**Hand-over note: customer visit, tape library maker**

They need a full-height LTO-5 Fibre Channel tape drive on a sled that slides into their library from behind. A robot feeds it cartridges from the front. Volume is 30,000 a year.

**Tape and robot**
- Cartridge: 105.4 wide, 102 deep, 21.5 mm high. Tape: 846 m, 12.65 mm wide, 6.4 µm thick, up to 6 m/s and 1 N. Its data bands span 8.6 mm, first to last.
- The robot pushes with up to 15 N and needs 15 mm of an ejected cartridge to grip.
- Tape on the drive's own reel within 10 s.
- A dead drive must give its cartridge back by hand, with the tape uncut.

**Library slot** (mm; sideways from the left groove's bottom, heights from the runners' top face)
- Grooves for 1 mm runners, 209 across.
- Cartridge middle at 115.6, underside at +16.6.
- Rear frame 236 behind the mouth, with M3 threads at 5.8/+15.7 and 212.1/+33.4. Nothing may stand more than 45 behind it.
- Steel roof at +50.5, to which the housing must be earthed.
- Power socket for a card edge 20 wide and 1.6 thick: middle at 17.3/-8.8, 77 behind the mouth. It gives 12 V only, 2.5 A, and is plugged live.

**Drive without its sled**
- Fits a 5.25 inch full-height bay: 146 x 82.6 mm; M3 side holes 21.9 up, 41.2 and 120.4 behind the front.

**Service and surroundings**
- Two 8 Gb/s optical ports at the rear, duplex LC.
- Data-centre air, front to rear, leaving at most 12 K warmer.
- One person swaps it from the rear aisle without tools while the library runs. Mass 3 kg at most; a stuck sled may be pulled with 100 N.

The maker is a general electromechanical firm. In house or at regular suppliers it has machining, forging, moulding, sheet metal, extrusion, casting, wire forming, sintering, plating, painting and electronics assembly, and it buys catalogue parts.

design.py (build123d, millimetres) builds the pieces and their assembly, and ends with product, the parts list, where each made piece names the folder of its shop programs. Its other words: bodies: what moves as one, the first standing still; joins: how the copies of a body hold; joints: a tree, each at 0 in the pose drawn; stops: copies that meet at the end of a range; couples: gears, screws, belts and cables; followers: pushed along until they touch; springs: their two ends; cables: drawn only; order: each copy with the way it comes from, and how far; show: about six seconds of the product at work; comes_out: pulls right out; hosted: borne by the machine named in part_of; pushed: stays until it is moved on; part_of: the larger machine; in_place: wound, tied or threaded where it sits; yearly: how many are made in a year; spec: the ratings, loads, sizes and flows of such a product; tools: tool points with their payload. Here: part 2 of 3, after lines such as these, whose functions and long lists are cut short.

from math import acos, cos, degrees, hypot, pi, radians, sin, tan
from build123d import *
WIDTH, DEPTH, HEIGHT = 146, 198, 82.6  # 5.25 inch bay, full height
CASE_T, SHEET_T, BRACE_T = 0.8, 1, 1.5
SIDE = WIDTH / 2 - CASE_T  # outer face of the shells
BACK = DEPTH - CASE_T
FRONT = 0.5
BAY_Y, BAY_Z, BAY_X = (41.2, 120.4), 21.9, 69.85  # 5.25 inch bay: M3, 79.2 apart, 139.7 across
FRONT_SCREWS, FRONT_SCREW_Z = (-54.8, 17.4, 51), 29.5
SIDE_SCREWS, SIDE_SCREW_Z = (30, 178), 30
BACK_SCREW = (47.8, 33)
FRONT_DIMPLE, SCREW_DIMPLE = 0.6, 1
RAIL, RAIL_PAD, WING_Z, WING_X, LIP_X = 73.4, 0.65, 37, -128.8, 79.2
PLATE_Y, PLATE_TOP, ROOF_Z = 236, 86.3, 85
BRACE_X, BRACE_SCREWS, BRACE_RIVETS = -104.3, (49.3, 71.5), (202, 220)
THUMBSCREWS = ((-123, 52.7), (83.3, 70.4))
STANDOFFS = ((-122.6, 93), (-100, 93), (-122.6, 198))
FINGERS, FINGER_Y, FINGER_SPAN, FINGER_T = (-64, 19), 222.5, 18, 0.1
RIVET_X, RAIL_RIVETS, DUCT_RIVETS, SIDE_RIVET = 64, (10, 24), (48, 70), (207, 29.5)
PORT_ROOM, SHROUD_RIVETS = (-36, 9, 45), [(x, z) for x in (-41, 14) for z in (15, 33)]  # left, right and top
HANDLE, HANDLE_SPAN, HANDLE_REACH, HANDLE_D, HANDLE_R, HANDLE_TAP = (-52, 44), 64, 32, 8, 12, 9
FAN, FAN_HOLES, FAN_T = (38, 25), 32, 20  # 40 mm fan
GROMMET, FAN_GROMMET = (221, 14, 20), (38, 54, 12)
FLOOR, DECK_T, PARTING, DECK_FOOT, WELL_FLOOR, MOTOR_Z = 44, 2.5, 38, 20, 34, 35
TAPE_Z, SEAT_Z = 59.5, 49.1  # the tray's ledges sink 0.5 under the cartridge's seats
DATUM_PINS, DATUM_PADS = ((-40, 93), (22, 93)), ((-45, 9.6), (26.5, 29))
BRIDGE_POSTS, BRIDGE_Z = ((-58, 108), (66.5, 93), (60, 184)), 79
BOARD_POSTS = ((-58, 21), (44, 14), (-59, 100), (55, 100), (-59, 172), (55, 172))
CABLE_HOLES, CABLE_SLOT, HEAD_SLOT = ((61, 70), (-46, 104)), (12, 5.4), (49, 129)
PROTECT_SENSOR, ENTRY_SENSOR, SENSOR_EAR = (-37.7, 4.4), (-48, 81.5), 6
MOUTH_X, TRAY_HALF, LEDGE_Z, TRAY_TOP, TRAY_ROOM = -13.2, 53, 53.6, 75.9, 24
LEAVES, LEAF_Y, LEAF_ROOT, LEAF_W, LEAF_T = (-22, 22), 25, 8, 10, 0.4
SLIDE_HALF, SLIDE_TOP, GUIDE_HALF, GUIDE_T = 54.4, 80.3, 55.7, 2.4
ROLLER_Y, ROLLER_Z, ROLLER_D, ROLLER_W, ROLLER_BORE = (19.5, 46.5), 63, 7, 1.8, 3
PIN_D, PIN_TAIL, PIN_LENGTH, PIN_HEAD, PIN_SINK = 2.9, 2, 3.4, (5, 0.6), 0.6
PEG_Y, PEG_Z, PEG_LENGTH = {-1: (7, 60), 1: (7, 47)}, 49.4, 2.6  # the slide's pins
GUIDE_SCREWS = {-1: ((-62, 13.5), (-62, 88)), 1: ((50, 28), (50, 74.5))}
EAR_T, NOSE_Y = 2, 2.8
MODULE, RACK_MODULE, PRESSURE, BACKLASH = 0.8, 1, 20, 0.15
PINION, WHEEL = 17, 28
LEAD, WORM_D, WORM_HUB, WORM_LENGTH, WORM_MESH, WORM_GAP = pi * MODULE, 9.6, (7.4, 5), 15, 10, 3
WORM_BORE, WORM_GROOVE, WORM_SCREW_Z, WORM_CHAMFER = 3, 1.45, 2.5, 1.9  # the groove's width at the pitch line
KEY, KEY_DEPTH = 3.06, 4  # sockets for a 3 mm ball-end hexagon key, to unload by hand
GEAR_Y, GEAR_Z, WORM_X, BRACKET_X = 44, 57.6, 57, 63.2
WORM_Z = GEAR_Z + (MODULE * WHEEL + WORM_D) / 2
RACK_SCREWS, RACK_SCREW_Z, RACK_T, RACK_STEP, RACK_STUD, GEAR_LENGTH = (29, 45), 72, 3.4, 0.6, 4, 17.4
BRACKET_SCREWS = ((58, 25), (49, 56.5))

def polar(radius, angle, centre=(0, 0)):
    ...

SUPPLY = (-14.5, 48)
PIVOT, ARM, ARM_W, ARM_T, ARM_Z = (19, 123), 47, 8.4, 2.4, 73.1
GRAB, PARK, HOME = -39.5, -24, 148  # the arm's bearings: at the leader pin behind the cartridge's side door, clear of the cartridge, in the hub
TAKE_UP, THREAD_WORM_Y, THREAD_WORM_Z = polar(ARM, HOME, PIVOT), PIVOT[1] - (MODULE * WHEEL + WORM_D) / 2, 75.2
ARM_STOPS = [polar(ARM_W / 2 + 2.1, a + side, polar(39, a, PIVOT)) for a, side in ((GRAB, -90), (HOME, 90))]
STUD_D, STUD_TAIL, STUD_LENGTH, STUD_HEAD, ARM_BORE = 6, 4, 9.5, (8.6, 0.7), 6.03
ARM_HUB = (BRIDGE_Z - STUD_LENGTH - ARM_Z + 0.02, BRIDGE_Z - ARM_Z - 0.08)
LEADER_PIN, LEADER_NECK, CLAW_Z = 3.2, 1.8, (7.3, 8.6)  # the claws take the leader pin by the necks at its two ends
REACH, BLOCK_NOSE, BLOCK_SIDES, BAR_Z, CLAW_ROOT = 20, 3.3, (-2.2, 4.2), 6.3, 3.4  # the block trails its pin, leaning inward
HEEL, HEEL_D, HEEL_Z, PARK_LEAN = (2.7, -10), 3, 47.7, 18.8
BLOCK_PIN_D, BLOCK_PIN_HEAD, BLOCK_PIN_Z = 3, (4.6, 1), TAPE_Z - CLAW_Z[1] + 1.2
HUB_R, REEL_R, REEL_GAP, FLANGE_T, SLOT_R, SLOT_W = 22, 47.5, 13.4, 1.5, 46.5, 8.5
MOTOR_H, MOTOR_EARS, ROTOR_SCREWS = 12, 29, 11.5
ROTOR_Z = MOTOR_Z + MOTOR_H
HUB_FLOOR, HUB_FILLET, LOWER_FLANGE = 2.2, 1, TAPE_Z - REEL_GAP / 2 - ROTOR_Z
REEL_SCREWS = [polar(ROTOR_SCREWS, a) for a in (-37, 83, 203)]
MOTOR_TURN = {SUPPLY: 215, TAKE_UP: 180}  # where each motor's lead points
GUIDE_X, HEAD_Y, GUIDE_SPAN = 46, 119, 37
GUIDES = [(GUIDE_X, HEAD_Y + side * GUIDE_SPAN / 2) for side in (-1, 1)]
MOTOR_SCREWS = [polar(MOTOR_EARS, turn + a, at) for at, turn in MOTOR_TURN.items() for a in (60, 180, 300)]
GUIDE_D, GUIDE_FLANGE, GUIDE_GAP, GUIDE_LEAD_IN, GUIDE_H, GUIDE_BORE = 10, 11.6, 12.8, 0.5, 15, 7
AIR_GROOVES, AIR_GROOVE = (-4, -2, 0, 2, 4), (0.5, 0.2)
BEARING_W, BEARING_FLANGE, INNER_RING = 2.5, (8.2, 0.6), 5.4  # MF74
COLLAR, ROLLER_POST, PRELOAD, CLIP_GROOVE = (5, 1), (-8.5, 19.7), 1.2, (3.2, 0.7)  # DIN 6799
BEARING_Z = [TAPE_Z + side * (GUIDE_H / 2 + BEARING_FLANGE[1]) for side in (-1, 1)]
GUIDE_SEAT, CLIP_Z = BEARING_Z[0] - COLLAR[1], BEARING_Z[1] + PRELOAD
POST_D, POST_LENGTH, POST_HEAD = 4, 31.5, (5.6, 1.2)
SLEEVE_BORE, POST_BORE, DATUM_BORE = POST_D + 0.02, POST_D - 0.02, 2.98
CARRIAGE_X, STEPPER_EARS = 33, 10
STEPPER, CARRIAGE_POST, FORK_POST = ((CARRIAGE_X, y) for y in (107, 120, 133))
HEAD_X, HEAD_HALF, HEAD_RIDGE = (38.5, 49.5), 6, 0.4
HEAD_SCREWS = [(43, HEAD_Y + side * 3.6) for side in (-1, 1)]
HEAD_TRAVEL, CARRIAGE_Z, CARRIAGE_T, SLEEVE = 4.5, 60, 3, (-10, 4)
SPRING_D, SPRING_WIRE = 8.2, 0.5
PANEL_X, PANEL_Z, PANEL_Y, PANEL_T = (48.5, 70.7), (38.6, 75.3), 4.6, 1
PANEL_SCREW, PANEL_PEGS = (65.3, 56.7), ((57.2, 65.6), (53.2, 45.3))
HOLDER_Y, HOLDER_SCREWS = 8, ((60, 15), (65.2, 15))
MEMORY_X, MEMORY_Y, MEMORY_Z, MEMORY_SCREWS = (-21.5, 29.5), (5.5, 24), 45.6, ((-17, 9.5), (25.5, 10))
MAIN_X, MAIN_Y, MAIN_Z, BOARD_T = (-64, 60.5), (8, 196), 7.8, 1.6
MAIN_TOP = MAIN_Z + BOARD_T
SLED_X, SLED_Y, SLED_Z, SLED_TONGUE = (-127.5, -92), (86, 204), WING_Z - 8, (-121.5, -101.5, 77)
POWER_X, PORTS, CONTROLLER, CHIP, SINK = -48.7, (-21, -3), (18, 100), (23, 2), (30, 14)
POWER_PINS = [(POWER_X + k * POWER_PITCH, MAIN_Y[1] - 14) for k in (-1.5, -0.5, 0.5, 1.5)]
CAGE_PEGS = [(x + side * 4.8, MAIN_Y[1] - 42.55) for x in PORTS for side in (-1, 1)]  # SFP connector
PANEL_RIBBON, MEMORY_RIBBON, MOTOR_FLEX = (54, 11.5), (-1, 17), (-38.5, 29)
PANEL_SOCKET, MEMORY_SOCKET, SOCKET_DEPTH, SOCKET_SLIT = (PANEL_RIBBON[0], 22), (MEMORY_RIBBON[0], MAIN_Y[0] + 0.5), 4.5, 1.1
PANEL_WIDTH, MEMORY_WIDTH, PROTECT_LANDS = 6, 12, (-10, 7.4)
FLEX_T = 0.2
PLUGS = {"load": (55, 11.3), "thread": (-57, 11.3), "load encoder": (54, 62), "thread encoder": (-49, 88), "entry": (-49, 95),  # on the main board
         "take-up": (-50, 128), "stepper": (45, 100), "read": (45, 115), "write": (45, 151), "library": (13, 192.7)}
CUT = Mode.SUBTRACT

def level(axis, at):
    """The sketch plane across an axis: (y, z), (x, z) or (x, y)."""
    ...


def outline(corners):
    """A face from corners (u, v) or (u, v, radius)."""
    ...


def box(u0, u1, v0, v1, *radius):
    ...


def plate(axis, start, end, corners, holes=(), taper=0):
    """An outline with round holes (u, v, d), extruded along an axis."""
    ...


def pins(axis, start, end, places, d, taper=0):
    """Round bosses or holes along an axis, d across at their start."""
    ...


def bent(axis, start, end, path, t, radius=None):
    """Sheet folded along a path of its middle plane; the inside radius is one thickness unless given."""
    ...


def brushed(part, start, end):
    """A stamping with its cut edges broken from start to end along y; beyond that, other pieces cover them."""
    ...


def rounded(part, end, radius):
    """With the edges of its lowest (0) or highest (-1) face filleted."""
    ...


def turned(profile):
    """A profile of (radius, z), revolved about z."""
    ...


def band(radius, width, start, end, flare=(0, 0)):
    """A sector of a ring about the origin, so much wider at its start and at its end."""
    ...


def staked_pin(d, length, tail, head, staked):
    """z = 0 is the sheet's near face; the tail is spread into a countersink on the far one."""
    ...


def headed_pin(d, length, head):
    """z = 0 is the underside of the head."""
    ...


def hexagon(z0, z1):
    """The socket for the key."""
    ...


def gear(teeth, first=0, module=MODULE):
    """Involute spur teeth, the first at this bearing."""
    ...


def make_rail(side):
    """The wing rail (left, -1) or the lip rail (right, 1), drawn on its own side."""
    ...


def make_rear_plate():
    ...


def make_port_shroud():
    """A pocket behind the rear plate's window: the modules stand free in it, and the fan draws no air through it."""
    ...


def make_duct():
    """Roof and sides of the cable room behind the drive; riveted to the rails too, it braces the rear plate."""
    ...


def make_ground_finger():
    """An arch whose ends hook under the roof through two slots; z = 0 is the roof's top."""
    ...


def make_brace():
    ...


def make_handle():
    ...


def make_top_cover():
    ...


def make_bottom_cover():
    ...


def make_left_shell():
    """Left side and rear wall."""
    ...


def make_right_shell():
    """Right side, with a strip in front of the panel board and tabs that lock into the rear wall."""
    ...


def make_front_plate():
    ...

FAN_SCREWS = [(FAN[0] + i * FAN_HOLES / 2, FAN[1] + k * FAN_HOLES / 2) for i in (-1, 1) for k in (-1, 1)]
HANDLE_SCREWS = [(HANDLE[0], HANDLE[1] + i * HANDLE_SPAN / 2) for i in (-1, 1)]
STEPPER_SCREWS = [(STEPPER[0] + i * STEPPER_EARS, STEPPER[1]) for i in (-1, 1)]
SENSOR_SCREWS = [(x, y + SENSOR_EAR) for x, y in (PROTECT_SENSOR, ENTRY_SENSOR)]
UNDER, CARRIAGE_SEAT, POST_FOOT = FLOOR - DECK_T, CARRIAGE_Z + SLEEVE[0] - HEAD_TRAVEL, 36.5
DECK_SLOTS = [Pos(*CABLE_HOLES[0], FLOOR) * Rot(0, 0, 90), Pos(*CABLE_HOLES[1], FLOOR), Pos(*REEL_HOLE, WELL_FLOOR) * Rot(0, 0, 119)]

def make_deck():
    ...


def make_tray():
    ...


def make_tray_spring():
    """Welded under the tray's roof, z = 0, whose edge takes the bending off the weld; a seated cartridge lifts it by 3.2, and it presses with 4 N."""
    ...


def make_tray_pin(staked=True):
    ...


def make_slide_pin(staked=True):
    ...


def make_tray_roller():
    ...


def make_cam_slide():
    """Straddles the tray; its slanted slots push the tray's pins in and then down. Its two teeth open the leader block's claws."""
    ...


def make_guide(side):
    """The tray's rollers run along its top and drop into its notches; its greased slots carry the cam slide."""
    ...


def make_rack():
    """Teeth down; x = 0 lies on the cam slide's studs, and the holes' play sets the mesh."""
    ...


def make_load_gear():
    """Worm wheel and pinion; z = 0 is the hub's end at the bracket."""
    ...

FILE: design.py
def make_worm():
    """One start, right-handed, greased; a crest faces +x at the mesh. Both ends of the thread are chamfered to below its root."""
    tip, root, slope = WORM_D / 2 + MODULE, WORM_D / 2 - 1.25 * MODULE, tan(radians(PRESSURE))
    half = lambda r: WORM_GROOVE / 2 + (r - WORM_D / 2) * slope
    with BuildPart() as groove:
        with BuildLine():
            Helix(LEAD, LEAD, WORM_D / 2)
        with BuildSketch(Plane.XZ):
            add(outline([(root, -half(root)), (tip + 0.2, -half(tip + 0.2)), (tip + 0.2, half(tip + 0.2)), (root, half(root))]))
        sweep(is_frenet=True)
    with BuildPart() as p:
        bore, (hub, neck) = WORM_BORE / 2 + 0.01, WORM_HUB
        add(turned([(bore, 0), (hub / 2, 0), (hub / 2, neck), (tip, neck + WORM_CHAMFER), (tip, WORM_LENGTH - WORM_CHAMFER),
                    (tip - WORM_CHAMFER, WORM_LENGTH), (bore, WORM_LENGTH)]), rotation=(0, 0, 90))
        for k in range(-3, 3):
            add(groove.part.moved(Pos(0, 0, WORM_MESH + (k - 0.5) * LEAD)), mode=CUT)
        add([pins("x", 0, -hub, [(0, WORM_SCREW_Z)], 2), hexagon(WORM_LENGTH - KEY_DEPTH, WORM_LENGTH)], mode=CUT)
    return p.part

def make_gear_bracket():
    t, x, face = SHEET_T, BRACKET_X + SHEET_T / 2, GEAR_Y + WORM_MESH + WORM_GAP
    top, rear = WORM_Z + 7.2, face - 2 * t
    with BuildPart() as p:
        add(bent("y", 20, rear, [(x, FLOOR + 4), (x, FLOOR + t / 2), (54.5, FLOOR + t / 2)], t))
        add(plate("z", FLOOR, FLOOR + t, [(55, 40), (59, 40), (59, 60.5, 2), (45.5, 60.5, 2), (45.5, 50, 2)]))
        add(plate("x", BRACKET_X, BRACKET_X + t, [(20, FLOOR + 3), (rear, FLOOR + 3), (rear, top), (GEAR_Y + 3, top, 2), (20, FLOOR + 7, 2)], [(GEAR_Y, GEAR_Z, 4.2)]))
        add(bent("z", WORM_Z - 7.2, top, [(x, rear - 1), (x, face - t / 2), (WORM_X - 4.8, face - t / 2)], t))
        add(pins("y", face - t, face, [(WORM_X, WORM_Z)], 4.2), mode=CUT)
        add(pins("y", face - t, face, [(WORM_X, WORM_Z + k * 4.5) for k in (-1, 1)], 1.9), mode=CUT)
        add(pins("z", FLOOR, FLOOR + t, BRACKET_SCREWS, 3), mode=CUT)
    return p.part


# ---------------------------------------------------------------- tape path

def make_bridge():
    """Carries the threading gear and its motor above the take-up reel."""
    t, y, z, face = SHEET_T, THREAD_WORM_Y, THREAD_WORM_Z, PIVOT[0] - WORM_MESH - WORM_GAP
    notch = [(PIVOT[0] - 6, 92, 1), (PIVOT[0] - 6, y + 4.8, 1), (PIVOT[0] + 14, y + 4.8, 1), (PIVOT[0] + 14, 88, 2)]  # for the worm and the tray's stop
    corners = [(-64, 102, 3), (-40, 102, 3), (-33, 92, 3), *notch, (70.5, 88, 3), (66, 189.5, 3), (55, 189.5, 3), (-28, 147, 10), (-64, 113, 3)]
    holes = [(*at, 3) for at in BRIDGE_POSTS] + [(*at, 4.2) for at in ARM_STOPS] + [(42, 156, 20)]
    with BuildPart() as p:
        add(plate("z", BRIDGE_Z, BRIDGE_Z + t, corners, holes))
        with Locations((*PIVOT, BRIDGE_Z + t)):
            CounterSinkHole(STUD_TAIL / 2, STUD_TAIL / 2 + PIN_SINK, t, 90)
        add(plate("z", BRIDGE_Z, BRIDGE_Z + t, box(face - 38, face + 2 * t, y - 9, y + 9, 0.6)), mode=CUT)
        add(bent("y", y - 7, y + 7, [(face + 3, BRIDGE_Z + t / 2), (face + t / 2, BRIDGE_Z + t / 2), (face + t / 2, z - 4.2)], t))
        add(plate("x", face, face + 3.5, [(y - 2.1, z - 2.1, 2), (y + 2.1, z - 2.1, 2), (y + 2.1, BRIDGE_Z + t), (y - 2.1, BRIDGE_Z + t)]), mode=CUT)  # runs round the bend
        add(pins("x", face, face + t, [(y + k * 4.5, z) for k in (-1, 1)], 1.9), mode=CUT)
    return p.part


def make_arm_stud(staked=True):
    return staked_pin(STUD_D, STUD_LENGTH, STUD_TAIL, STUD_HEAD, staked)


def make_threading_gear():
    """Worm wheel and arm in one, reamed for its stud; z = 0 is the top of the arm, which passes under the key in the worm."""
    half, (foot, top) = ARM_W / 2, ARM_HUB
    with BuildPart() as p:
        with BuildSketch():
            Circle(9.5)
            add(outline([(0, -half), (ARM, -half), (ARM, half), (36, half), (0, 9.4)]))
            with Locations((ARM, 0)):
                Circle(half)
        extrude(amount=-ARM_T)
        with BuildSketch():
            add(gear(WHEEL, 270 - PARK + 180 / WHEEL))
        extrude(amount=3.6)
        add(pins("z", 3.6, 0.3, [(0, 0)], 16.6, 3), mode=CUT)
        add([pins("z", 0, top, [(0, 0)], 10.4, 2), pins("z", -ARM_T, foot, [(0, 0)], 10, 2), pins("z", -ARM_T, TAPE_Z + CLAW_Z[1] + 0.1 - ARM_Z, [(ARM, 0)], 7.6, 2)])
        add([rod(ARM_BORE, foot, top), pins("z", foot - 2, 0, [(ARM, 0)], BLOCK_PIN_D - 0.08)], mode=CUT)
    return p.part


def bar_hollow():
    return plate("x", -3, 1.5, box(3.4 - REACH, -4.2, 1.6 - BAR_Z, BAR_Z - 1.6, 0.6), taper=1.5)


def make_leader_block():
    """Trails from its pin toward -y; z = 0 is the tape's middle. Two sprung claws snap round the leader pin's necks, the bar pushes the pin home again,
    and in the hub the bar's end completes the round. The tape leaves on the open side, -x."""
    (inner, outer), r, neck, (low, high) = BLOCK_SIDES, LEADER_PIN / 2 + 0.1, LEADER_NECK / 2 + 0.1, CLAW_Z
    bar = [(inner, 0), (inner, r - REACH), (r, r - REACH, r - 0.1), (r, -REACH - 1.2), (r + 0.6, -HUB_R), (outer, -HUB_R), (BLOCK_NOSE - 0.1, 0)]
    jaw = [(inner, 2 - REACH), (inner, -REACH - 4), (0.2, -REACH - 1.6), (0.2, -REACH - neck), (-neck, -REACH - neck, 0.8), (-neck, neck - REACH, 0.8)]
    claw = [(-1.4, 0), (-1.4, 4 - REACH), *jaw, (2.8, neck - REACH), (3.7, 6 - REACH), (0.2, 6 - REACH, 0.8), (0.2, 0)]  # with the pad that the slide's tooth pushes
    with BuildPart() as p:
        for way in (-1, 1):
            with BuildSketch():
                add(outline(bar))
                Circle(HUB_R - 0.02, mode=Mode.INTERSECT)
            extrude(amount=way * BAR_Z, taper=0.6)
            add([pins("z", 0, way * high, [(0, 0)], 2 * BLOCK_NOSE, 0.6), plate("z", way * low, way * high, claw),
                 plate("z", 0, way * low, box(-1.4, 0.2, -CLAW_ROOT, 0))])
        add(pins("z", 0, HEEL_Z - TAPE_Z, [HEEL], HEEL_D + 0.1, 0.6))
        add(bar_hollow(), mode=CUT)
        add([rod(BLOCK_PIN_D + 0.03, -high, high), rod(BLOCK_PIN_HEAD[0] + 0.3, -high, BLOCK_PIN_Z - TAPE_Z + 0.02)], mode=CUT)
    return p.part


def make_block_pin():
    return headed_pin(BLOCK_PIN_D, ARM_Z - BLOCK_PIN_Z, BLOCK_PIN_HEAD)


def block_path(more):
    """The slot by which the leader block reaches the reel's middle, so much wider; the arm's pivot lies toward -x."""
    with BuildSketch() as s:
        with BuildLine(mode=Mode.PRIVATE):
            arc = CenterArc((-ARM, 0), SLOT_R, 0, -66)
        SlotArc(arc, SLOT_W + more)
    return s.sketch


def funnel():
    """In the flanges the slot opens toward the rim, and the block's nose draws the reel into line."""
    return Pos(-ARM, 0) * band(SLOT_R, SLOT_W + 0.2, -66, -30, (7, 0))


def make_take_up_hub(stock=0):
    """Hub and lower flange, with the winding face turned true and the inside corners rounded where no tape lies; z = 0 lies on the motor's rotor."""
    flange, top, floor = LOWER_FLANGE, LOWER_FLANGE + REEL_GAP, HUB_FLOOR
    with BuildPart() as p:
        add(turned([(4.05, 0), (HUB_R - 0.1, 0), (HUB_R, flange - FLANGE_T, HUB_FILLET), (REEL_R, flange - FLANGE_T), (REEL_R, flange),
                    (HUB_R + 2 * stock, flange), (HUB_R + stock, top), (0, top), (0, floor), (4.05, floor)]))
        with BuildSketch(level("z", top)) as hollow:
            Circle(HUB_R - 1.8)
            add(block_path(3.6), mode=CUT)
            fillet(hollow.vertices().sort_by(Axis.Y)[:2], 1.5 * HUB_FILLET)
        add(rounded(extrude(amount=floor - top, taper=1, mode=Mode.PRIVATE), 0, HUB_FILLET), mode=CUT)
        with BuildSketch(level("z", floor)):
            add(block_path(-0.1))
        extrude(amount=top - floor, taper=-0.6, mode=CUT)
        extrude(funnel(), amount=top, dir=UP, mode=CUT)
        extrude(Pos(-ARM, 0) * band(SLOT_R, SLOT_W - 0.1, -32, -9.5), amount=floor, dir=UP, mode=CUT)  # for the heel
        add(pins("z", 0, floor, REEL_SCREWS, 2.3), mode=CUT)
    return p.part


def make_take_up_flange():
    with BuildPart() as p:
        with BuildSketch():
            Circle(REEL_R)
            add([block_path(0.2), funnel()], mode=CUT)
        extrude(amount=FLANGE_T)
        with BuildSketch():  # spigot in the hub
            add(band(HUB_R - 2.6, 1.4, -70, 220))
        extrude(amount=-1.2)
    return p.part


def make_chuck():
    """Sixty face teeth, as on the LTO cartridge's reel; z = 0 lies on the motor's rotor."""
    with BuildPart() as p:
        add(turned([(4.05, 0), (20.5, 0), (20.4, 3.6), (17, 3.6), (16.9, 2), (4.05, 2)]))
        with BuildSketch(level("x", 17.2)):
            add(outline([(-0.8, 3.6), (0.8, 3.6), (0.2, 5.2), (-0.2, 5.2)]))
        tooth = extrude(amount=3, mode=Mode.PRIVATE)
        with PolarLocations(0, 60):
            add(tooth)
        add(pins("z", 0, 2, REEL_SCREWS, 2.3), mode=CUT)
    return p.part


def make_post():
    return headed_pin(POST_D, POST_LENGTH, POST_HEAD)


def make_roller_post():
    """Pressed in down to its collar, z = 0, before the roller goes on."""
    r, (foot, top), (rim, high), (core, wide), clip = POST_D / 2, ROLLER_POST, COLLAR, CLIP_GROOVE, CLIP_Z - GUIDE_SEAT + 0.6
    return turned([(0, foot), (r - 0.3, foot), (r, foot + 0.6), (r, 0), (rim / 2, 0), (rim / 2, high), (r, high),
                   (r, clip - wide), (core / 2, clip - wide), (core / 2, clip), (r, clip), (r, top, 0.2), (0, top)])


def make_guide_roller():
    """With sloping flanges that lead the tape on, and grooves that bleed off the air under the tape; reamed for two flanged bearings."""
    with BuildPart() as p:
        Cylinder(GUIDE_FLANGE / 2, GUIDE_H)
        Hole((GUIDE_BORE - 0.01) / 2)
        root, rim = GUIDE_GAP / 2, GUIDE_GAP / 2 + GUIDE_LEAD_IN
        add(turned([(GUIDE_D / 2, -root), (GUIDE_FLANGE / 2, -rim), (GUIDE_FLANGE / 2, rim), (GUIDE_D / 2, root)]), mode=CUT)
        for z in AIR_GROOVES:
            add(turned(box(GUIDE_D / 2 - AIR_GROOVE[1], GUIDE_FLANGE, z - AIR_GROOVE[0] / 2, z + AIR_GROOVE[0] / 2)), mode=CUT)
    return p.part

def make_carriage():
    """Slides on one post, forks a second and is tapped for the lead screw; z = 0 is its underside.
    The head rocks on the ridge under the tongue, and its two screws set and lock its azimuth."""
    x, y, tip, gap = CARRIAGE_X, HEAD_Y, HEAD_X[1] - 2, POST_D / 2 + 0.04
    left, right, front, rear = x - 4.3, x + 4.3, STEPPER[1] - 4.3, FORK_POST[1] + 3
    tongue = [(right, y - HEAD_HALF, 1.5), (tip, y - HEAD_HALF, 1), (tip, y + HEAD_HALF, 1), (right, y + HEAD_HALF, 1.5)]
    fork = [(right, rear, 1), (x + gap, rear), (x + gap, rear - 6, 1), (x - gap, rear - 6, 1), (x - gap, rear), (left, rear, 1)]
    with BuildPart() as p:
        add(plate("z", 0, CARRIAGE_T, [(left, front, 4), (right, front, 4), *tongue, *fork], [(*at, 2.3) for at in HEAD_SCREWS]))
        add([pins("z", 0, SLEEVE[0], [CARRIAGE_POST], 7, 1), pins("z", CARRIAGE_T, SLEEVE[1], [CARRIAGE_POST], 7, 2), pins("z", 0, -3, [STEPPER], 6.6, 2),
             plate("z", 0, -HEAD_RIDGE, box(HEAD_X[0] + 0.5, tip - 0.5, y - 0.6, y + 0.6))])
        add([pins("z", *SLEEVE, [CARRIAGE_POST], SLEEVE_BORE), pins("z", -3, CARRIAGE_T, [STEPPER], 3)], mode=CUT)
    return p.part


def make_carriage_spring():
    return turned(box(SPRING_D / 2 - SPRING_WIRE, SPRING_D / 2, 0, CARRIAGE_Z - FLOOR))


# ---------------------------------------------------------------- boards

def make_panel_holder():
    """Stands behind the panel board and carries it on two pegs and a screw."""
    y, seat = HOLDER_Y, PANEL_Y + PANEL_T
    peg, (x, z) = PANEL_PEGS
    with BuildPart() as p:
        add(plate("y", y, y + 2, box(46, 70.6, FLOOR, 70.5, 1)))
        add(plate("y", y + 2, 17.5, box(57.2, 69.4, FLOOR, FLOOR + EAR_T + 0.03), taper=0.6))  # forked foot
        add([plate("z", FLOOR, FLOOR + 3, [(u - 1.4, 18), (u - 1.3, v - 1.4, 1.2), (u + 1.3, v - 1.4, 1.2), (u + 1.4, 18)]) for u, v in HOLDER_SCREWS], mode=CUT)
        for u, toe, top in ((47, 22, 62), (69.3, 30, 68)):  # gussets take the push on the buttons
            plan = plate("z", FLOOR, top, [(u - 0.9, y + 2), (u + 0.9, y + 2), (u + 0.6, toe), (u - 0.6, toe)])
            add(plan.intersect(plate("x", u - 1, u + 1, [(y + 2, FLOOR), (toe, FLOOR + 0.1), (toe, FLOOR + 1.5), (y + 2, top)])))
        add([pins("y", y, seat, [PANEL_SCREW], 5, 2), pins("y", y + 2, y + 4, [PANEL_SCREW], 5, 2), pins("y", y, seat, [peg], 3.6, 2),
             plate("y", y, seat, box(x - 1.8, x + 1.8, FLOOR, z + 2, 0.6), taper=1), pins("y", seat, PANEL_Y - 0.3, PANEL_PEGS, 2)])
        add(pins("y", seat, y + 4, [PANEL_SCREW], 1.75), mode=CUT)
    return p.part


def make_panel_board():
    """Drawn flat: its y is the drive's z."""
    (x0, x1), (z0, z1) = PANEL_X, PANEL_Z
    corners = [(x0 + 1.6, z0), (x1, z0), (x1, z1), (x0, z1), (x0, z0 + 2.6), (x0 + 1.6, z0 + 2.6, 1)]
    return plate("z", 0, PANEL_T, corners, [(*PANEL_SCREW, 2.4)] + [(*at, 2.2) for at in PANEL_PEGS])


def make_memory_board():
    return plate("z", 0, PANEL_T, box(*MEMORY_X, *MEMORY_Y), [(*at, 2.7) for at in MEMORY_SCREWS])


def make_main_board():
    leads = [(*at, 1.8) for at in POWER_PINS] + [(*at, 1.55) for at in CAGE_PEGS]
    return plate("z", 0, BOARD_T, box(*MAIN_X, *MAIN_Y), [(*at, 2.9) for at in BOARD_POSTS] + [(*SUPPLY, 8)] + leads)


def make_sled_board():
    """Drawn parts up, so mirrored in x: it hangs upside down under the wing."""
    (x0, x1), (y0, y1), (t0, t1, tip) = SLED_X, SLED_Y, SLED_TONGUE
    corners = [(x0, y0), (t0, y0, 1), (t0, tip + 1.2), (t0 + 1.2, tip), (t1 - 1.2, tip), (t1, tip + 1.2), (t1, y0, 1), (x1, y0), (x1, y1), (x0, y1)]
    return plate("z", 0, BOARD_T, [(-c[0], *c[1:]) for c in corners], [(-x, y, 3.2) for x, y in STANDOFFS])


def sink_section():
    width, height = SINK
    gaps = [c for k in range(7) for x in [width / 2 - 1.3 - k * 4.1] for c in ((x, height), (x, 2.5), (x - 2.8, 2.5), (x - 2.8, height))]
    return [(-width / 2, 0), (width / 2, 0), (width / 2, height), *gaps, (-width / 2, height)]


def make_heat_sink():
    return plate("y", -SINK[0] / 2, SINK[0] / 2, sink_section())


# ---------------------------------------------------------------- bought parts

def rod(d, z0, z1):
    return pins("z", z0, z1, [(0, 0)], d)


def make_screw(d, length, head, high):
    with BuildPart() as p:
        add(turned([(0, -length), (d / 2, -length), (d / 2, 0), (head / 2, 0), (head / 2, high * 0.3), (head / 4, high), (0, high)]))
        with BuildSketch(level("z", high)):
            RegularPolygon(d * 0.35, 6)
        extrude(amount=-high * 0.6, mode=CUT)
    return p.part


def make_rivet(grip):
    return turned([(0, -grip - 1.8), (2.6, -grip - 0.6), (2.6, -grip), (1.5, -grip), (1.5, 0), (2.6, 0), (2.6, 0.6), (0, 1.8)])


def make_ring(bore, d, z0, z1):
    return turned(box(bore / 2, d / 2, z0, z1))


def raceway():
    r, z = INNER_RING / 2, BEARING_W / 2
    return [(r, 0), (r, z - 0.4), (r + 0.4, z - 0.4), (r + 0.4, z + 0.4), (r, z + 0.4), (r, BEARING_W)]


def make_inner_ring():
    return turned([(POST_D / 2, 0), *raceway(), (POST_D / 2, BEARING_W)])


def make_outer_ring():
    (rim, high), r = BEARING_FLANGE, GUIDE_BORE / 2
    return turned([(rim / 2, 0), (rim / 2, high), (r, high), (r, BEARING_W), *raceway()[::-1]])


def make_clip():
    with BuildPart() as p:
        add(make_ring(CLIP_GROOVE[0], 7, 0, 0.6))
        add(plate("z", 0, 0.6, box(0, 4, -1.35, 1.35)), mode=CUT)
    return p.part


def make_datum_pin():
    return turned([(0, 0), (1.2, 0), (1.5, 0.6), (1.5, 8.2), (0.5, 10, 0.5), (0, 10)])


def make_sensor():
    """Reflective sensor that looks up; its ear lies toward +y."""
    with BuildPart() as p:
        add(plate("z", 0, 4.2, box(-2.5, 2.5, -2.5, 2.5, 1)))
        add(plate("z", 0, 1.2, box(-2.5, 2.5, 0, SENSOR_EAR + 2.5, 1), [(0, SENSOR_EAR, 2.3)]))
    return p.part


def make_clinch_nut():
    return turned([(1.5, -0.9), (2.1, -0.9), (2.1, 0), (3.15, 0), (3.15, 1.5), (1.5, 1.5)])


def make_gear_motor():
    """N20 gear motor with its encoder; its shaft leaves the face at z = 0."""
    with BuildPart() as p:
        add(plate("z", -30, 0, box(-6, 6, -5, 5, 1)))
        add(rod(4, 0, 0.7))
        add(rod(3.04, -4, 0.7), mode=CUT)
        add(pins("z", -3, 0, [(-4.5, 0), (4.5, 0)], 1.6), mode=CUT)
    return p.part


def make_gear_motor_shaft():
    with BuildPart() as p:
        add(rod(3, -4, 10))
        add(plate("z", 2, 10, box(-2, -1, -2, 2)), mode=CUT)
    return p.part


def make_reel_motor():
    """Flat brushless motor: three ears and, toward +x, the tab for its lead."""
    ears = [polar(MOTOR_EARS, a) for a in (60, 180, 300)]
    with BuildPart() as p:
        with BuildSketch():
            Circle(24)
            with PolarLocations(MOTOR_EARS - 4, 3, 60):
                SlotCenterToCenter(8, 6.5)
            with Locations((28, 0)):
                Rectangle(12, 9)
        extrude(amount=1)
        add(rod(14, -5, 0))
        add(rod(5.04, -5, 1), mode=CUT)
        add(pins("z", 0, 1, ears, 2.9), mode=CUT)
    return p.part


def make_reel_rotor():
    with BuildPart() as p:
        add(turned([(0, -5), (2.5, -5), (2.5, 1), (3, 1), (3, 1.5), (23, 1.5), (23, MOTOR_H, 1), (4, MOTOR_H), (4, MOTOR_H + 2), (0, MOTOR_H + 2)]))
        add([pins("z", MOTOR_H - 4, MOTOR_H, REEL_SCREWS, 2), hexagon(-5, KEY_DEPTH - 5)], mode=CUT)
    return p.part


def make_stepper():
    with BuildPart() as p:
        with BuildSketch():
            SlotCenterToCenter(2 * STEPPER_EARS, 6)
        extrude(amount=-1.5)
        add(rod(15, -12, 0))
        add(rod(3.04, -8, 0), mode=CUT)
        add(pins("z", -1.5, 0, [(-STEPPER_EARS, 0), (STEPPER_EARS, 0)], 2.3), mode=CUT)
    return p.part


def make_head():
    """Sixteen-channel thin-film head on its voice-coil actuator; z = 0 is the carriage's underside."""
    y, middle, face = HEAD_Y, TAPE_Z - CARRIAGE_Z, GUIDE_X + GUIDE_D / 2 + 0.6
    with BuildPart() as p:
        add(plate("z", -10, -HEAD_RIDGE, box(*HEAD_X, y - HEAD_HALF, y + HEAD_HALF, 1)))
        add(plate("z", middle - 10.5, middle + 10.5, box(HEAD_X[1] - 1, face, y - 2.5, y + 2.5, 1)))
        add(pins("z", -6.5, 0, HEAD_SCREWS, 2), mode=CUT)
    return p.part


def make_sfp_cage():
    """SFP cage, 14 x 8.95 x 48.8, with its connector; the mouth is at y = 0 and the board at z = 0."""
    with BuildPart() as p:
        add(plate("y", -48.8, 0, box(-7.25, 7.25, 0, 9.45)))
        add(plate("y", -47.5, 0, box(-7, 7, 0.25, 9.2)), mode=CUT)
        add(plate("y", -47.6, -38.4, box(-5.6, 5.6, 0, 5.4)))
        add(plate("y", -44.4, -38.4, box(-4.7, 4.7, 2.1, 3.4)), mode=CUT)
        add([plate("z", 0, 0.25, span) for span in (box(-1.5, 1.5, -5, -2), box(-4, -3.4, -14, 0), box(3.4, 4, -14, 0))], mode=CUT)  # latch tongue
    return p.part


def make_sfp_module():
    """SFP module, 13.55 x 8.55, with a duplex LC port at 6.25; drawn in the cage's frame."""
    with BuildPart() as p:
        add(plate("y", -47.5, 0, box(-6.775, 6.775, 0.45, 9)))
        add(plate("y", 0, 9, box(-6.85, 6.85, 0.2, 9)))
        add(plate("y", -47.5, -37.1, box(-5.95, 5.95, 0.45, 6)), mode=CUT)
        add(plate("y", -44.3, -37.1, box(-4.6, 4.6, 2.25, 3.25)))
        add(bent("y", 9, 9.8, [(-6.45, 0.4), (-6.45, 8.6), (6.45, 8.6), (6.45, 0.4)], 0.7, 0.4))
        for x in (-3.125, 3.125):
            add(plate("y", -3, 9, box(x - 2.345, x + 2.345, 2.2, 6.89)), mode=CUT)
            add(plate("y", 0, 9, box(x - 1.2, x + 1.2, 6.89, 8.2)), mode=CUT)
    return p.part


def make_power_header():
    """Four-pin disk drive power header, 5.08 pitch; the mouth is at y = 0 and the board at z = 0."""
    with BuildPart() as p:
        add(plate("y", -12, 0, box(-11.7, 11.7, 0, 8.2, 0.5)))
        add(plate("y", -9, 0, [(-10.7, 1), (10.7, 1), (10.7, 5.8), (9.3, 7.3), (-9.3, 7.3), (-10.7, 5.8)]), mode=CUT)
        add(pins("y", -9, -1.5, [(x - POWER_X, 4.1) for x, _ in POWER_PINS], 2.1))
    return p.part


def make_power_plug():
    """The harness's plug; its four sockets grip the header's pins."""
    with BuildPart() as p:
        add(plate("y", -9, 13, [(-10.5, 1.2), (10.5, 1.2), (10.5, 5.7), (9.1, 7.1), (-9.1, 7.1), (-10.5, 5.7)]))
        add(pins("y", -9, 13, [(x - POWER_X, 4.1) for x, _ in POWER_PINS], 2.06), mode=CUT)
    return p.part


def make_fan_frame():
    corners = [(u - FAN[0], v - FAN[1], 3.4) for u, v in FAN_SCREWS]
    with BuildPart() as p:
        add(plate("z", 0, FAN_T, box(-20, 20, -20, 20, 3), corners + [(0, 0, 38)]))
        with BuildSketch(level("z", FAN_T)):
            Circle(9)
            Rectangle(39, 2)
            Rectangle(2, 39)
        extrude(amount=-2)
        add(rod(2.04, FAN_T - 2, FAN_T - 0.5), mode=CUT)
    return p.part


def make_fan_rotor():
    with BuildPart() as p:
        with BuildSketch(level("x", 8)):
            add(outline([(-3.5, 3), (-2.5, 3), (3.5, 16), (2.5, 16)]))
        blade = extrude(amount=10, mode=Mode.PRIVATE)
        add(rod(18, 2, FAN_T - 2.5))
        add(rod(2, 2, FAN_T - 0.5))
        with PolarLocations(0, 7):
            add(blade)
    return p.part


def make_fan_guard():
    with BuildPart() as p:
        with BuildSketch():
            for radius in (19.5, 14, 8.5):
                Circle(radius)
                Circle(radius - 1.2, mode=CUT)
            for a in (45, 135):
                Rectangle(FAN_HOLES * 1.41, 1.6, rotation=a)
            with GridLocations(FAN_HOLES, FAN_HOLES, 2, 2):
                Circle(3.2)
                Circle(1.7, mode=CUT)
        extrude(amount=1)
    return p.part


def make_ferrule():
    return turned([(2.3, 0), (3.24, 0), (3.24, SHEET_T), (4, SHEET_T), (4, 8), (1.55, 8), (1.55, 1), (2.3, 1)])


def make_thumbscrew():
    return turned([(0, -1.5), (1.5, -1.5, 0.8), (1.5, 12), (4.2, 12), (4.2, 7), (5.5, 7), (5.5, 18, 1), (0, 18)])


def make_grommet(bore, neck, wall):
    r, rim = bore / 2, neck / 2 + 1.4
    return turned([(r, -1.2), (rim, -1.2), (rim, 0), (neck / 2, 0), (neck / 2, wall), (rim, wall), (rim, wall + 1.2), (r, wall + 1.2)])


def make_deck_grommet():
    long, wide = CABLE_SLOT
    with BuildPart() as p:
        for z, high, more in ((-DECK_T - 1.2, 1.2, 2.4), (-DECK_T, DECK_T, -0.3), (0, 1.2, 2.4)):
            with BuildSketch(level("z", z)):
                SlotOverall(long + more, wide + more)
                SlotOverall(long - 2, wide - 2, mode=CUT)
            extrude(amount=high)
    return p.part


def make_ribbon_socket(width):
    """Flip-lock socket; its mouth is at y = 0 and the board at z = 0."""
    with BuildPart() as p:
        add(plate("y", 0, SOCKET_DEPTH, box(-width / 2 - 2.3, width / 2 + 2.3, 0, 2.2)))
        add(plate("y", 0, 3, box(-width / 2, width / 2, SOCKET_SLIT - FLEX_T / 2 + 0.01, SOCKET_SLIT + FLEX_T / 2 - 0.01)), mode=CUT)
    return p.part


def make_panel_ribbon():
    """With a loop of slack, so that it is plugged in before the main board is screwed up."""
    (x, y), back, mouth, z = PANEL_RIBBON, PANEL_Y + PANEL_T + FLEX_T / 2, PANEL_SOCKET[1], MAIN_TOP + SOCKET_SLIT
    path = [(back, 71), (back, 80), (y, 80), (y, 30), (y + 18, 30), (y + 18, 25), (mouth - 3.5, 25), (mouth - 3.5, z), (mouth + 3, z)]
    return bent("x", x - PANEL_WIDTH / 2, x + PANEL_WIDTH / 2, path, FLEX_T, 1.5)


def make_memory_ribbon():
    """Runs round the main board's front edge, to the socket on its underside."""
    (x, y), top, mouth, z = MEMORY_RIBBON, MEMORY_Z - FLEX_T / 2, MEMORY_SOCKET[1], MAIN_Z - SOCKET_SLIT
    path = [(y - 5, top), (y, top), (y, 24), (mouth - 3, 19), (mouth - 3, z), (mouth + 3, z)]
    return bent("x", x - MEMORY_WIDTH / 2, x + MEMORY_WIDTH / 2, path, FLEX_T, 1.5)


def make_motor_flex():
    (x, y), top, foot = MOTOR_FLEX, MEMORY_Z + PANEL_T, MOTOR_Z + 1 + FLEX_T / 2
    with BuildPart() as p:
        add(plate("z", top, top + FLEX_T, box(-47.5, MEMORY_X[0] + 3.5, 13.5, 20.5, 1)))
        add(bent("x", x - 3.5, x + 3.5, [(19, top + FLEX_T / 2), (y - 2, top + FLEX_T / 2), (y - 2, foot), (y + 2, foot)], FLEX_T, 1))
    return p.part


def facing(x, y, z, way, across=None):
    """A place whose z points this way."""
    return Plane((x, y, z), x_dir=across, z_dir=way).location


UP, DOWN, LEFT, RIGHT, FORE, AFT = (0, 0, 1), (0, 0, -1), (-1, 0, 0), (1, 0, 0), (0, -1, 0), (0, 1, 0)
MOUTH = Pos(MOUTH_X, 0, 0)
BLOCK_AT = polar(ARM, PARK, PIVOT)
TRAY_PINS = [facing(MOUTH_X + s * (TRAY_HALF + SHEET_T), y, ROLLER_Z, (s, 0, 0)) for s in (-1, 1) for y in ROLLER_Y]
SLIDE_PINS = [facing(MOUTH_X + s * (SLIDE_HALF + SHEET_T), y, PEG_Z, (s, 0, 0)) for s in (-1, 1) for y in PEG_Y[s]]
GEAR_MOTORS = [facing(WORM_X, GEAR_Y + WORM_MESH + WORM_GAP, WORM_Z, FORE, DOWN), facing(PIVOT[0] - WORM_MESH - WORM_GAP, THREAD_WORM_Y, THREAD_WORM_Z, RIGHT, AFT)]
REELS = [Pos(*SUPPLY, ROTOR_Z), Pos(*TAKE_UP, ROTOR_Z) * Rot(0, 0, HOME)]
BEARINGS = [facing(*at, z, way) for at in GUIDES for z, way in zip(BEARING_Z, (UP, DOWN))]
RACK_X = MOUTH_X + SLIDE_HALF + RACK_STUD
FAN_PLACE = facing(FAN[0], PLATE_Y + SHEET_T, FAN[1], AFT, RIGHT)

if __name__ == "__main__":
    m25, m3, m2, m16 = make_screw(2.5, 6, 4.7, 1.4), make_screw(3, 6, 5.7, 1.65), make_screw(2, 5, 4, 1.6), make_screw(1.6, 3, 3.2, 1.3)
    pin, roller, guide_roller, worm = make_tray_pin(), make_tray_roller(), make_guide_roller(), make_worm()
    inner_ring, outer_ring = make_inner_ring(), make_outer_ring()
    assembly = Compound(children=[
        Pos() * make_deck(),  # Deck-1
        *[Pos(*at, UNDER + 0.5) * make_datum_pin() for at in DATUM_PINS],  # Datum pin
        *[Pos(*at, MOTOR_Z) * Rot(0, 0, turn) * make_reel_motor() for at, turn in MOTOR_TURN.items()],  # Reel motor
        *[at * Pos(0, 0, -MOTOR_H) * make_reel_rotor() for at in REELS],  # Reel rotor
        *[Pos(*at, MOTOR_Z + 1) * m25 for at in MOTOR_SCREWS],  # Reel motor screw
        REELS[0] * make_chuck(),  # Chuck-1
        REELS[0] * make_ring(8.2, 18, 2, 4.5),  # Chuck magnet-1
        REELS[1] * make_take_up_hub(),  # Take-up hub-1
        Pos(*TAKE_UP, TAPE_Z + REEL_GAP / 2) * Rot(0, 0, HOME) * make_take_up_flange(),  # Take-up flange-1
        *[reel * Pos(*at, z) * m2 for reel, z in zip(REELS, (2, HUB_FLOOR)) for at in REEL_SCREWS],  # Reel screw
        *[Pos(*at, TAPE_Z) * guide_roller for at in GUIDES],  # Guide roller

        *[at * inner_ring for at in BEARINGS],  # Bearing inner ring
        *[at * outer_ring for at in BEARINGS],  # Bearing outer ring
        *[Pos(*at, GUIDE_SEAT) * make_roller_post() for at in GUIDES],  # Roller post
        *[Pos(*at, BEARING_Z[1]) * make_ring(4.1, 5.2, 0, PRELOAD) for at in GUIDES],  # Roller spring
        *[Pos(*at, CLIP_Z) * make_clip() for at in GUIDES],  # Roller clip
        *[Pos(*at, CARRIAGE_Z + SLEEVE[1] + HEAD_TRAVEL) * make_post() for at in (CARRIAGE_POST, FORK_POST)],  # Post
        facing(*BLOCK_AT, BLOCK_PIN_Z, DOWN) * make_block_pin(),  # Block pin-1
        Pos(*STEPPER, UNDER) * make_stepper(),  # Stepper-1
        Pos(*STEPPER, UNDER) * rod(3, -8, 28),  # Lead screw-1
        *[facing(*at, UNDER - 1.5, DOWN) * m2 for at in STEPPER_SCREWS],  # Stepper screw
        Pos(0, 0, CARRIAGE_Z) * make_carriage(),  # Carriage-1
        Pos(*CARRIAGE_POST, FLOOR) * make_carriage_spring(),  # Carriage spring-1
        Pos(0, 0, CARRIAGE_Z) * make_head(),  # Head-1
        *[Pos(*at, CARRIAGE_Z + CARRIAGE_T) * make_screw(2, 8, 4, 1.6) for at in HEAD_SCREWS],  # Head screw
        Pos() * make_bridge(),  # Bridge-1
        *[Pos(*at, BRIDGE_Z + SHEET_T) * m25 for at in BRIDGE_POSTS],  # Bridge screw
        *[facing(*at, BRIDGE_Z + SHEET_T, DOWN) * make_ring(3, 4.2, 0, 10) for at in ARM_STOPS],  # Bridge stud
        facing(*PIVOT, BRIDGE_Z, DOWN) * make_arm_stud(),  # Arm stud-1
        Pos(*PIVOT, ARM_Z) * Rot(0, 0, PARK) * make_threading_gear(),  # Threading gear-1
        Pos(*BLOCK_AT, TAPE_Z) * Rot(0, 0, PARK - PARK_LEAN) * make_leader_block(),  # Leader block-1
        *[at * make_gear_motor() for at in GEAR_MOTORS],  # Gear motor
        *[at * make_gear_motor_shaft() for at in GEAR_MOTORS],  # Gear motor shaft
        *[at * Pos(x, 0, SHEET_T) * m16 for at in GEAR_MOTORS for x in (-4.5, 4.5)],  # Gear motor screw
        *[at * Pos(0, 0, WORM_GAP) * worm for at in GEAR_MOTORS],  # Worm
        *[at * facing(-3.5, 0, WORM_GAP + WORM_SCREW_Z, LEFT) * rod(2, -2.5, 0) for at in GEAR_MOTORS],  # Worm set screw
        Pos() * make_gear_bracket(),  # Gear bracket-1
        *[Pos(*at, FLOOR + SHEET_T) * m25 for at in BRACKET_SCREWS],  # Bracket screw
        facing(BRACKET_X + SHEET_T, GEAR_Y, GEAR_Z, LEFT) * make_ring(3, 4.2, 0, 16),  # Gear stud-1
        facing(BRACKET_X - 0.2, GEAR_Y, GEAR_Z, LEFT, UP) * make_load_gear(),  # Load gear-1
        facing(BRACKET_X + SHEET_T - 16, GEAR_Y, GEAR_Z, LEFT) * m3,  # Gear screw-1
        MOUTH * make_tray(),  # Tray-1
        *[Pos(MOUTH_X + x, LEAF_Y, LEDGE_Z + TRAY_ROOM) * make_tray_spring() for x in LEAVES],  # Tray spring
        *[at * pin for at in TRAY_PINS],  # Tray pin
        *[at * Pos(0, 0, PIN_LENGTH - ROLLER_W - 0.1) * roller for at in TRAY_PINS],  # Tray roller
        MOUTH * make_cam_slide(),  # Cam slide-1
        *[at * make_slide_pin() for at in SLIDE_PINS],  # Slide pin
        *[facing(RACK_X - RACK_STUD, y, RACK_SCREW_Z, RIGHT) * make_ring(2.5, 4.2, 0, RACK_STUD) for y in RACK_SCREWS],  # Rack stud
        Pos(RACK_X, 0, 0) * make_rack(),  # Rack-1
        *[facing(RACK_X + RACK_T, y, RACK_SCREW_Z, RIGHT) * m25 for y in RACK_SCREWS],  # Rack screw
        MOUTH * make_guide(-1),  # Left guide-1
        MOUTH * make_guide(1),  # Right guide-1
        *[Pos(*at, FLOOR + EAR_T) * make_ring(2.7, 6, 0, 0.5) for at in GUIDE_SCREWS[-1] + GUIDE_SCREWS[1]],  # Ear washer
        *[Pos(*at, FLOOR + EAR_T + 0.5) * make_screw(2.5, 8, 4.7, 1.4) for at in GUIDE_SCREWS[-1] + GUIDE_SCREWS[1]],  # Ear screw
        *[Pos(*at, FLOOR + EAR_T) * m25 for at in HOLDER_SCREWS],  # Holder screw
        Pos(*PROTECT_SENSOR, FLOOR) * make_sensor(),  # Write-protect sensor-1
        Pos(*ENTRY_SENSOR, FLOOR) * make_sensor(),  # Entry sensor-1
        *[Pos(*at, FLOOR + 1.2) * m2 for at in SENSOR_SCREWS],  # Sensor screw
        Pos() * make_panel_holder(),  # Panel holder-1
        facing(0, PANEL_Y + PANEL_T, 0, FORE, RIGHT) * make_panel_board(),  # Panel board-1
        facing(PANEL_SCREW[0], PANEL_Y, PANEL_SCREW[1], FORE) * make_screw(2.2, 6.5, 4.2, 1.8),  # Panel screw-1
        Pos(0, 0, MEMORY_Z) * make_memory_board(),  # Memory board-1
        *[Pos(*at, MEMORY_Z + PANEL_T) * m25 for at in MEMORY_SCREWS],  # Memory board screw
        Pos(0, 0, MAIN_Z) * make_main_board(),  # Main board-1
        *[facing(*at, MAIN_Z, DOWN) * m25 for at in BOARD_POSTS],  # Main board screw
        Pos(*CONTROLLER, MAIN_TOP) * plate("z", 0, CHIP[1], box(-CHIP[0] / 2, CHIP[0] / 2, -CHIP[0] / 2, CHIP[0] / 2)),  # Controller-1
        Pos(*CONTROLLER, MAIN_TOP + CHIP[1]) * make_heat_sink(),  # Heat sink-1
        Pos(POWER_X, MAIN_Y[1], MAIN_TOP) * make_power_header(),  # Power header-1
        *[Pos(x, MAIN_Y[1], MAIN_TOP) * make_sfp_cage() for x in PORTS],  # SFP cage
        *[Pos(x, MAIN_Y[1], MAIN_TOP) * make_sfp_module() for x in PORTS],  # SFP module
        Pos(*PANEL_SOCKET, MAIN_TOP) * make_ribbon_socket(PANEL_WIDTH),  # Panel socket-1
        Pos(*MEMORY_SOCKET, MAIN_Z) * Rot(0, 180, 0) * make_ribbon_socket(MEMORY_WIDTH),  # Memory socket-1
        Pos() * make_panel_ribbon(),  # Panel ribbon-1
        Pos() * make_memory_ribbon(),  # Memory ribbon-1
        Pos() * make_motor_flex(),  # Motor flex-1
        Pos() * brushed(make_left_shell(), 0, BACK - 3),  # Left shell-1
        Pos() * make_right_shell(),  # Right shell-1
        Pos() * brushed(make_front_plate(), 0, DEPTH),  # Front plate-1
        *[facing(s * (SIDE - SCREW_DIMPLE), y, SIDE_SCREW_Z, (s, 0, 0)) * m25 for s in (-1, 1) for y in SIDE_SCREWS],  # Case screw
        facing(BACK_SCREW[0], BACK - SCREW_DIMPLE, BACK_SCREW[1], AFT) * m25,  # Case screw-5
        *[facing(x, FRONT + FRONT_DIMPLE, FRONT_SCREW_Z, FORE) * m25 for x in FRONT_SCREWS],  # Front screw
        Pos() * brushed(make_top_cover(), -1, BACK - 3),  # Top cover-1
        Pos() * make_bottom_cover(),  # Bottom cover-1
        Pos() * brushed(make_rail(-1), -5, PLATE_Y - 3),  # Wing rail-1
        Pos() * brushed(make_rail(1), 0, PLATE_Y - 3),  # Lip rail-1
        *[facing(s * (RAIL + SHEET_T - RAIL_PAD), y, BAY_Z, (s, 0, 0)) * m3 for s in (-1, 1) for y in BAY_Y],  # Rail screw
        Pos() * brushed(make_rear_plate(), PLATE_Y - 3, PLATE_Y + 10),  # Rear plate-1
        Pos() * brushed(make_duct(), DEPTH + 2, PLATE_Y - 3),  # Duct-1
        *[facing(s * RIVET_X, PLATE_Y + SHEET_T, z, AFT) * make_rivet(2) for s in (-1, 1) for z in RAIL_RIVETS + DUCT_RIVETS],  # Sled rivet
        *[facing(s * (RAIL + SHEET_T), *SIDE_RIVET, (s, 0, 0)) * make_rivet(2) for s in (-1, 1)],  # Side rivet
        Pos() * make_port_shroud(),  # Port shroud-1
        *[facing(x, PLATE_Y + SHEET_T, z, AFT) * make_rivet(2) for x, z in SHROUD_RIVETS],  # Shroud rivet
        *[Pos(x, FINGER_Y, ROOF_Z) * make_ground_finger() for x in FINGERS],  # Ground finger
        Pos() * make_brace(),  # Brace-1
        *[Pos(BRACE_X, y, WING_Z + BRACE_T) * make_rivet(2.5) for y in BRACE_RIVETS],  # Brace rivet
        *[facing(BRACE_X, PLATE_Y + SHEET_T, z, AFT) * m3 for z in BRACE_SCREWS],  # Brace screw
        Pos(HANDLE[0], PLATE_Y + SHEET_T, HANDLE[1]) * Rot(0, 90, 0) * make_handle(),  # Handle-1
        *[facing(x, PLATE_Y, z, FORE) * make_screw(4, 8, 7.6, 2.2) for x, z in HANDLE_SCREWS],  # Handle screw
        *[facing(x, PLATE_Y, z, AFT) * make_ferrule() for x, z in THUMBSCREWS],  # Thumbscrew ferrule
        *[facing(x, PLATE_Y, z, AFT) * make_thumbscrew() for x, z in THUMBSCREWS],  # Thumbscrew
        FAN_PLACE * make_fan_frame(),  # Fan-1
        FAN_PLACE * make_fan_rotor(),  # Fan rotor-1
        FAN_PLACE * Pos(0, 0, FAN_T) * make_fan_guard(),  # Fan guard-1
        *[facing(x, PLATE_Y, z, FORE) * make_clinch_nut() for x, z in FAN_SCREWS],  # Fan nut
        *[facing(x, PLATE_Y + SHEET_T + FAN_T + 1, z, AFT) * make_screw(3, 25, 5.6, 2.4) for x, z in FAN_SCREWS],  # Fan screw
        *[facing(*at, WING_Z, DOWN) * make_ring(3, 4.2, 0, 8) for at in STANDOFFS],  # Standoff
        Pos(0, 0, SLED_Z) * Rot(0, 180, 0) * make_sled_board(),  # Sled board-1
        *[facing(*at, SLED_Z - BOARD_T, DOWN) * m3 for at in STANDOFFS],  # Sled board screw
        facing(-RAIL - SHEET_T, *GROMMET[:2], RIGHT) * make_grommet(9, GROMMET[2], SHEET_T),  # Rail grommet-1
        facing(FAN_GROMMET[0], PLATE_Y, FAN_GROMMET[1], AFT) * make_grommet(4, FAN_GROMMET[2], SHEET_T),  # Fan grommet-1
        *[at * make_deck_grommet() for at in DECK_SLOTS],  # Deck grommet
        Pos(POWER_X, MAIN_Y[1], MAIN_TOP) * make_power_plug(),  # Power plug-1
    ])


# ---------------------------------------------------------------- product

def made(material, finish, *names, **more):
    return {n: {"folder": n.lower().replace(" ", "_").replace("-", "_"), "material": material, "finish": finish, **more} for n in names}


def bought(what, *names, **more):
    return {n: {"bought": what, **more} for n in names}


def copies(name, *numbers):
    """copies("Pin", 3) is the first three; copies("Pin", 4, 6) is the fourth to the sixth."""
    first, last = numbers if len(numbers) == 2 else (1, numbers[0])
    return [f"{name}-{k}" for k in range(first, last + 1)]


def put(way, travel, *names):
    return {"put": list(names), "from": way, "travel": travel}


def tapped(d, pitch, places, z0, z1):
    return [{"male": False, "d": d, "pitch": pitch, "from": [*at, z0], "to": [*at, z1]} for at in places]


def hinge(name, on, moves, at, axis, **more):
    return {"name": name, "type": "hinge", "on": on, "moves": moves, "at": at, "axis": axis, **more}


def loom(colours, d, *stations, start="frame"):
    """A wire of each colour through stations (place, way, step from one wire to the next)."""
    return [{"d": d, "finish": f"{colour} plastic", "through": [
        [start if s == 0 else "frame", tuple(Vector(at) + Vector(step) * (k - (len(colours) - 1) / 2)), way] for s, (at, way, step) in enumerate(stations)]}
        for k, colour in enumerate(colours)]


def plug(name, step, high=4.3):
    return (*PLUGS[name], MAIN_TOP + high), DOWN, step


PAIR, FOUR, THREE = ("red", "black"), ("blue", "yellow", "green", "white"), ("red", "yellow", "black")
(LOAD_HOLE, THREAD_HOLE), WALL, TIGHT, OVER = CABLE_HOLES, -RAIL - SHEET_T / 2, 0.7, PORT_ROOM[2] + 4
LOAD_END, THREAD_END = GEAR_Y + WORM_MESH + WORM_GAP + 28, PIVOT[0] - WORM_MESH - WORM_GAP - 30  # the motors' encoder boards


def through(hole, shift, step):
    return [((hole[0] + shift[0], hole[1] + shift[1], z), DOWN, step) for z in (FLOOR + 1.5, UNDER - 2)]
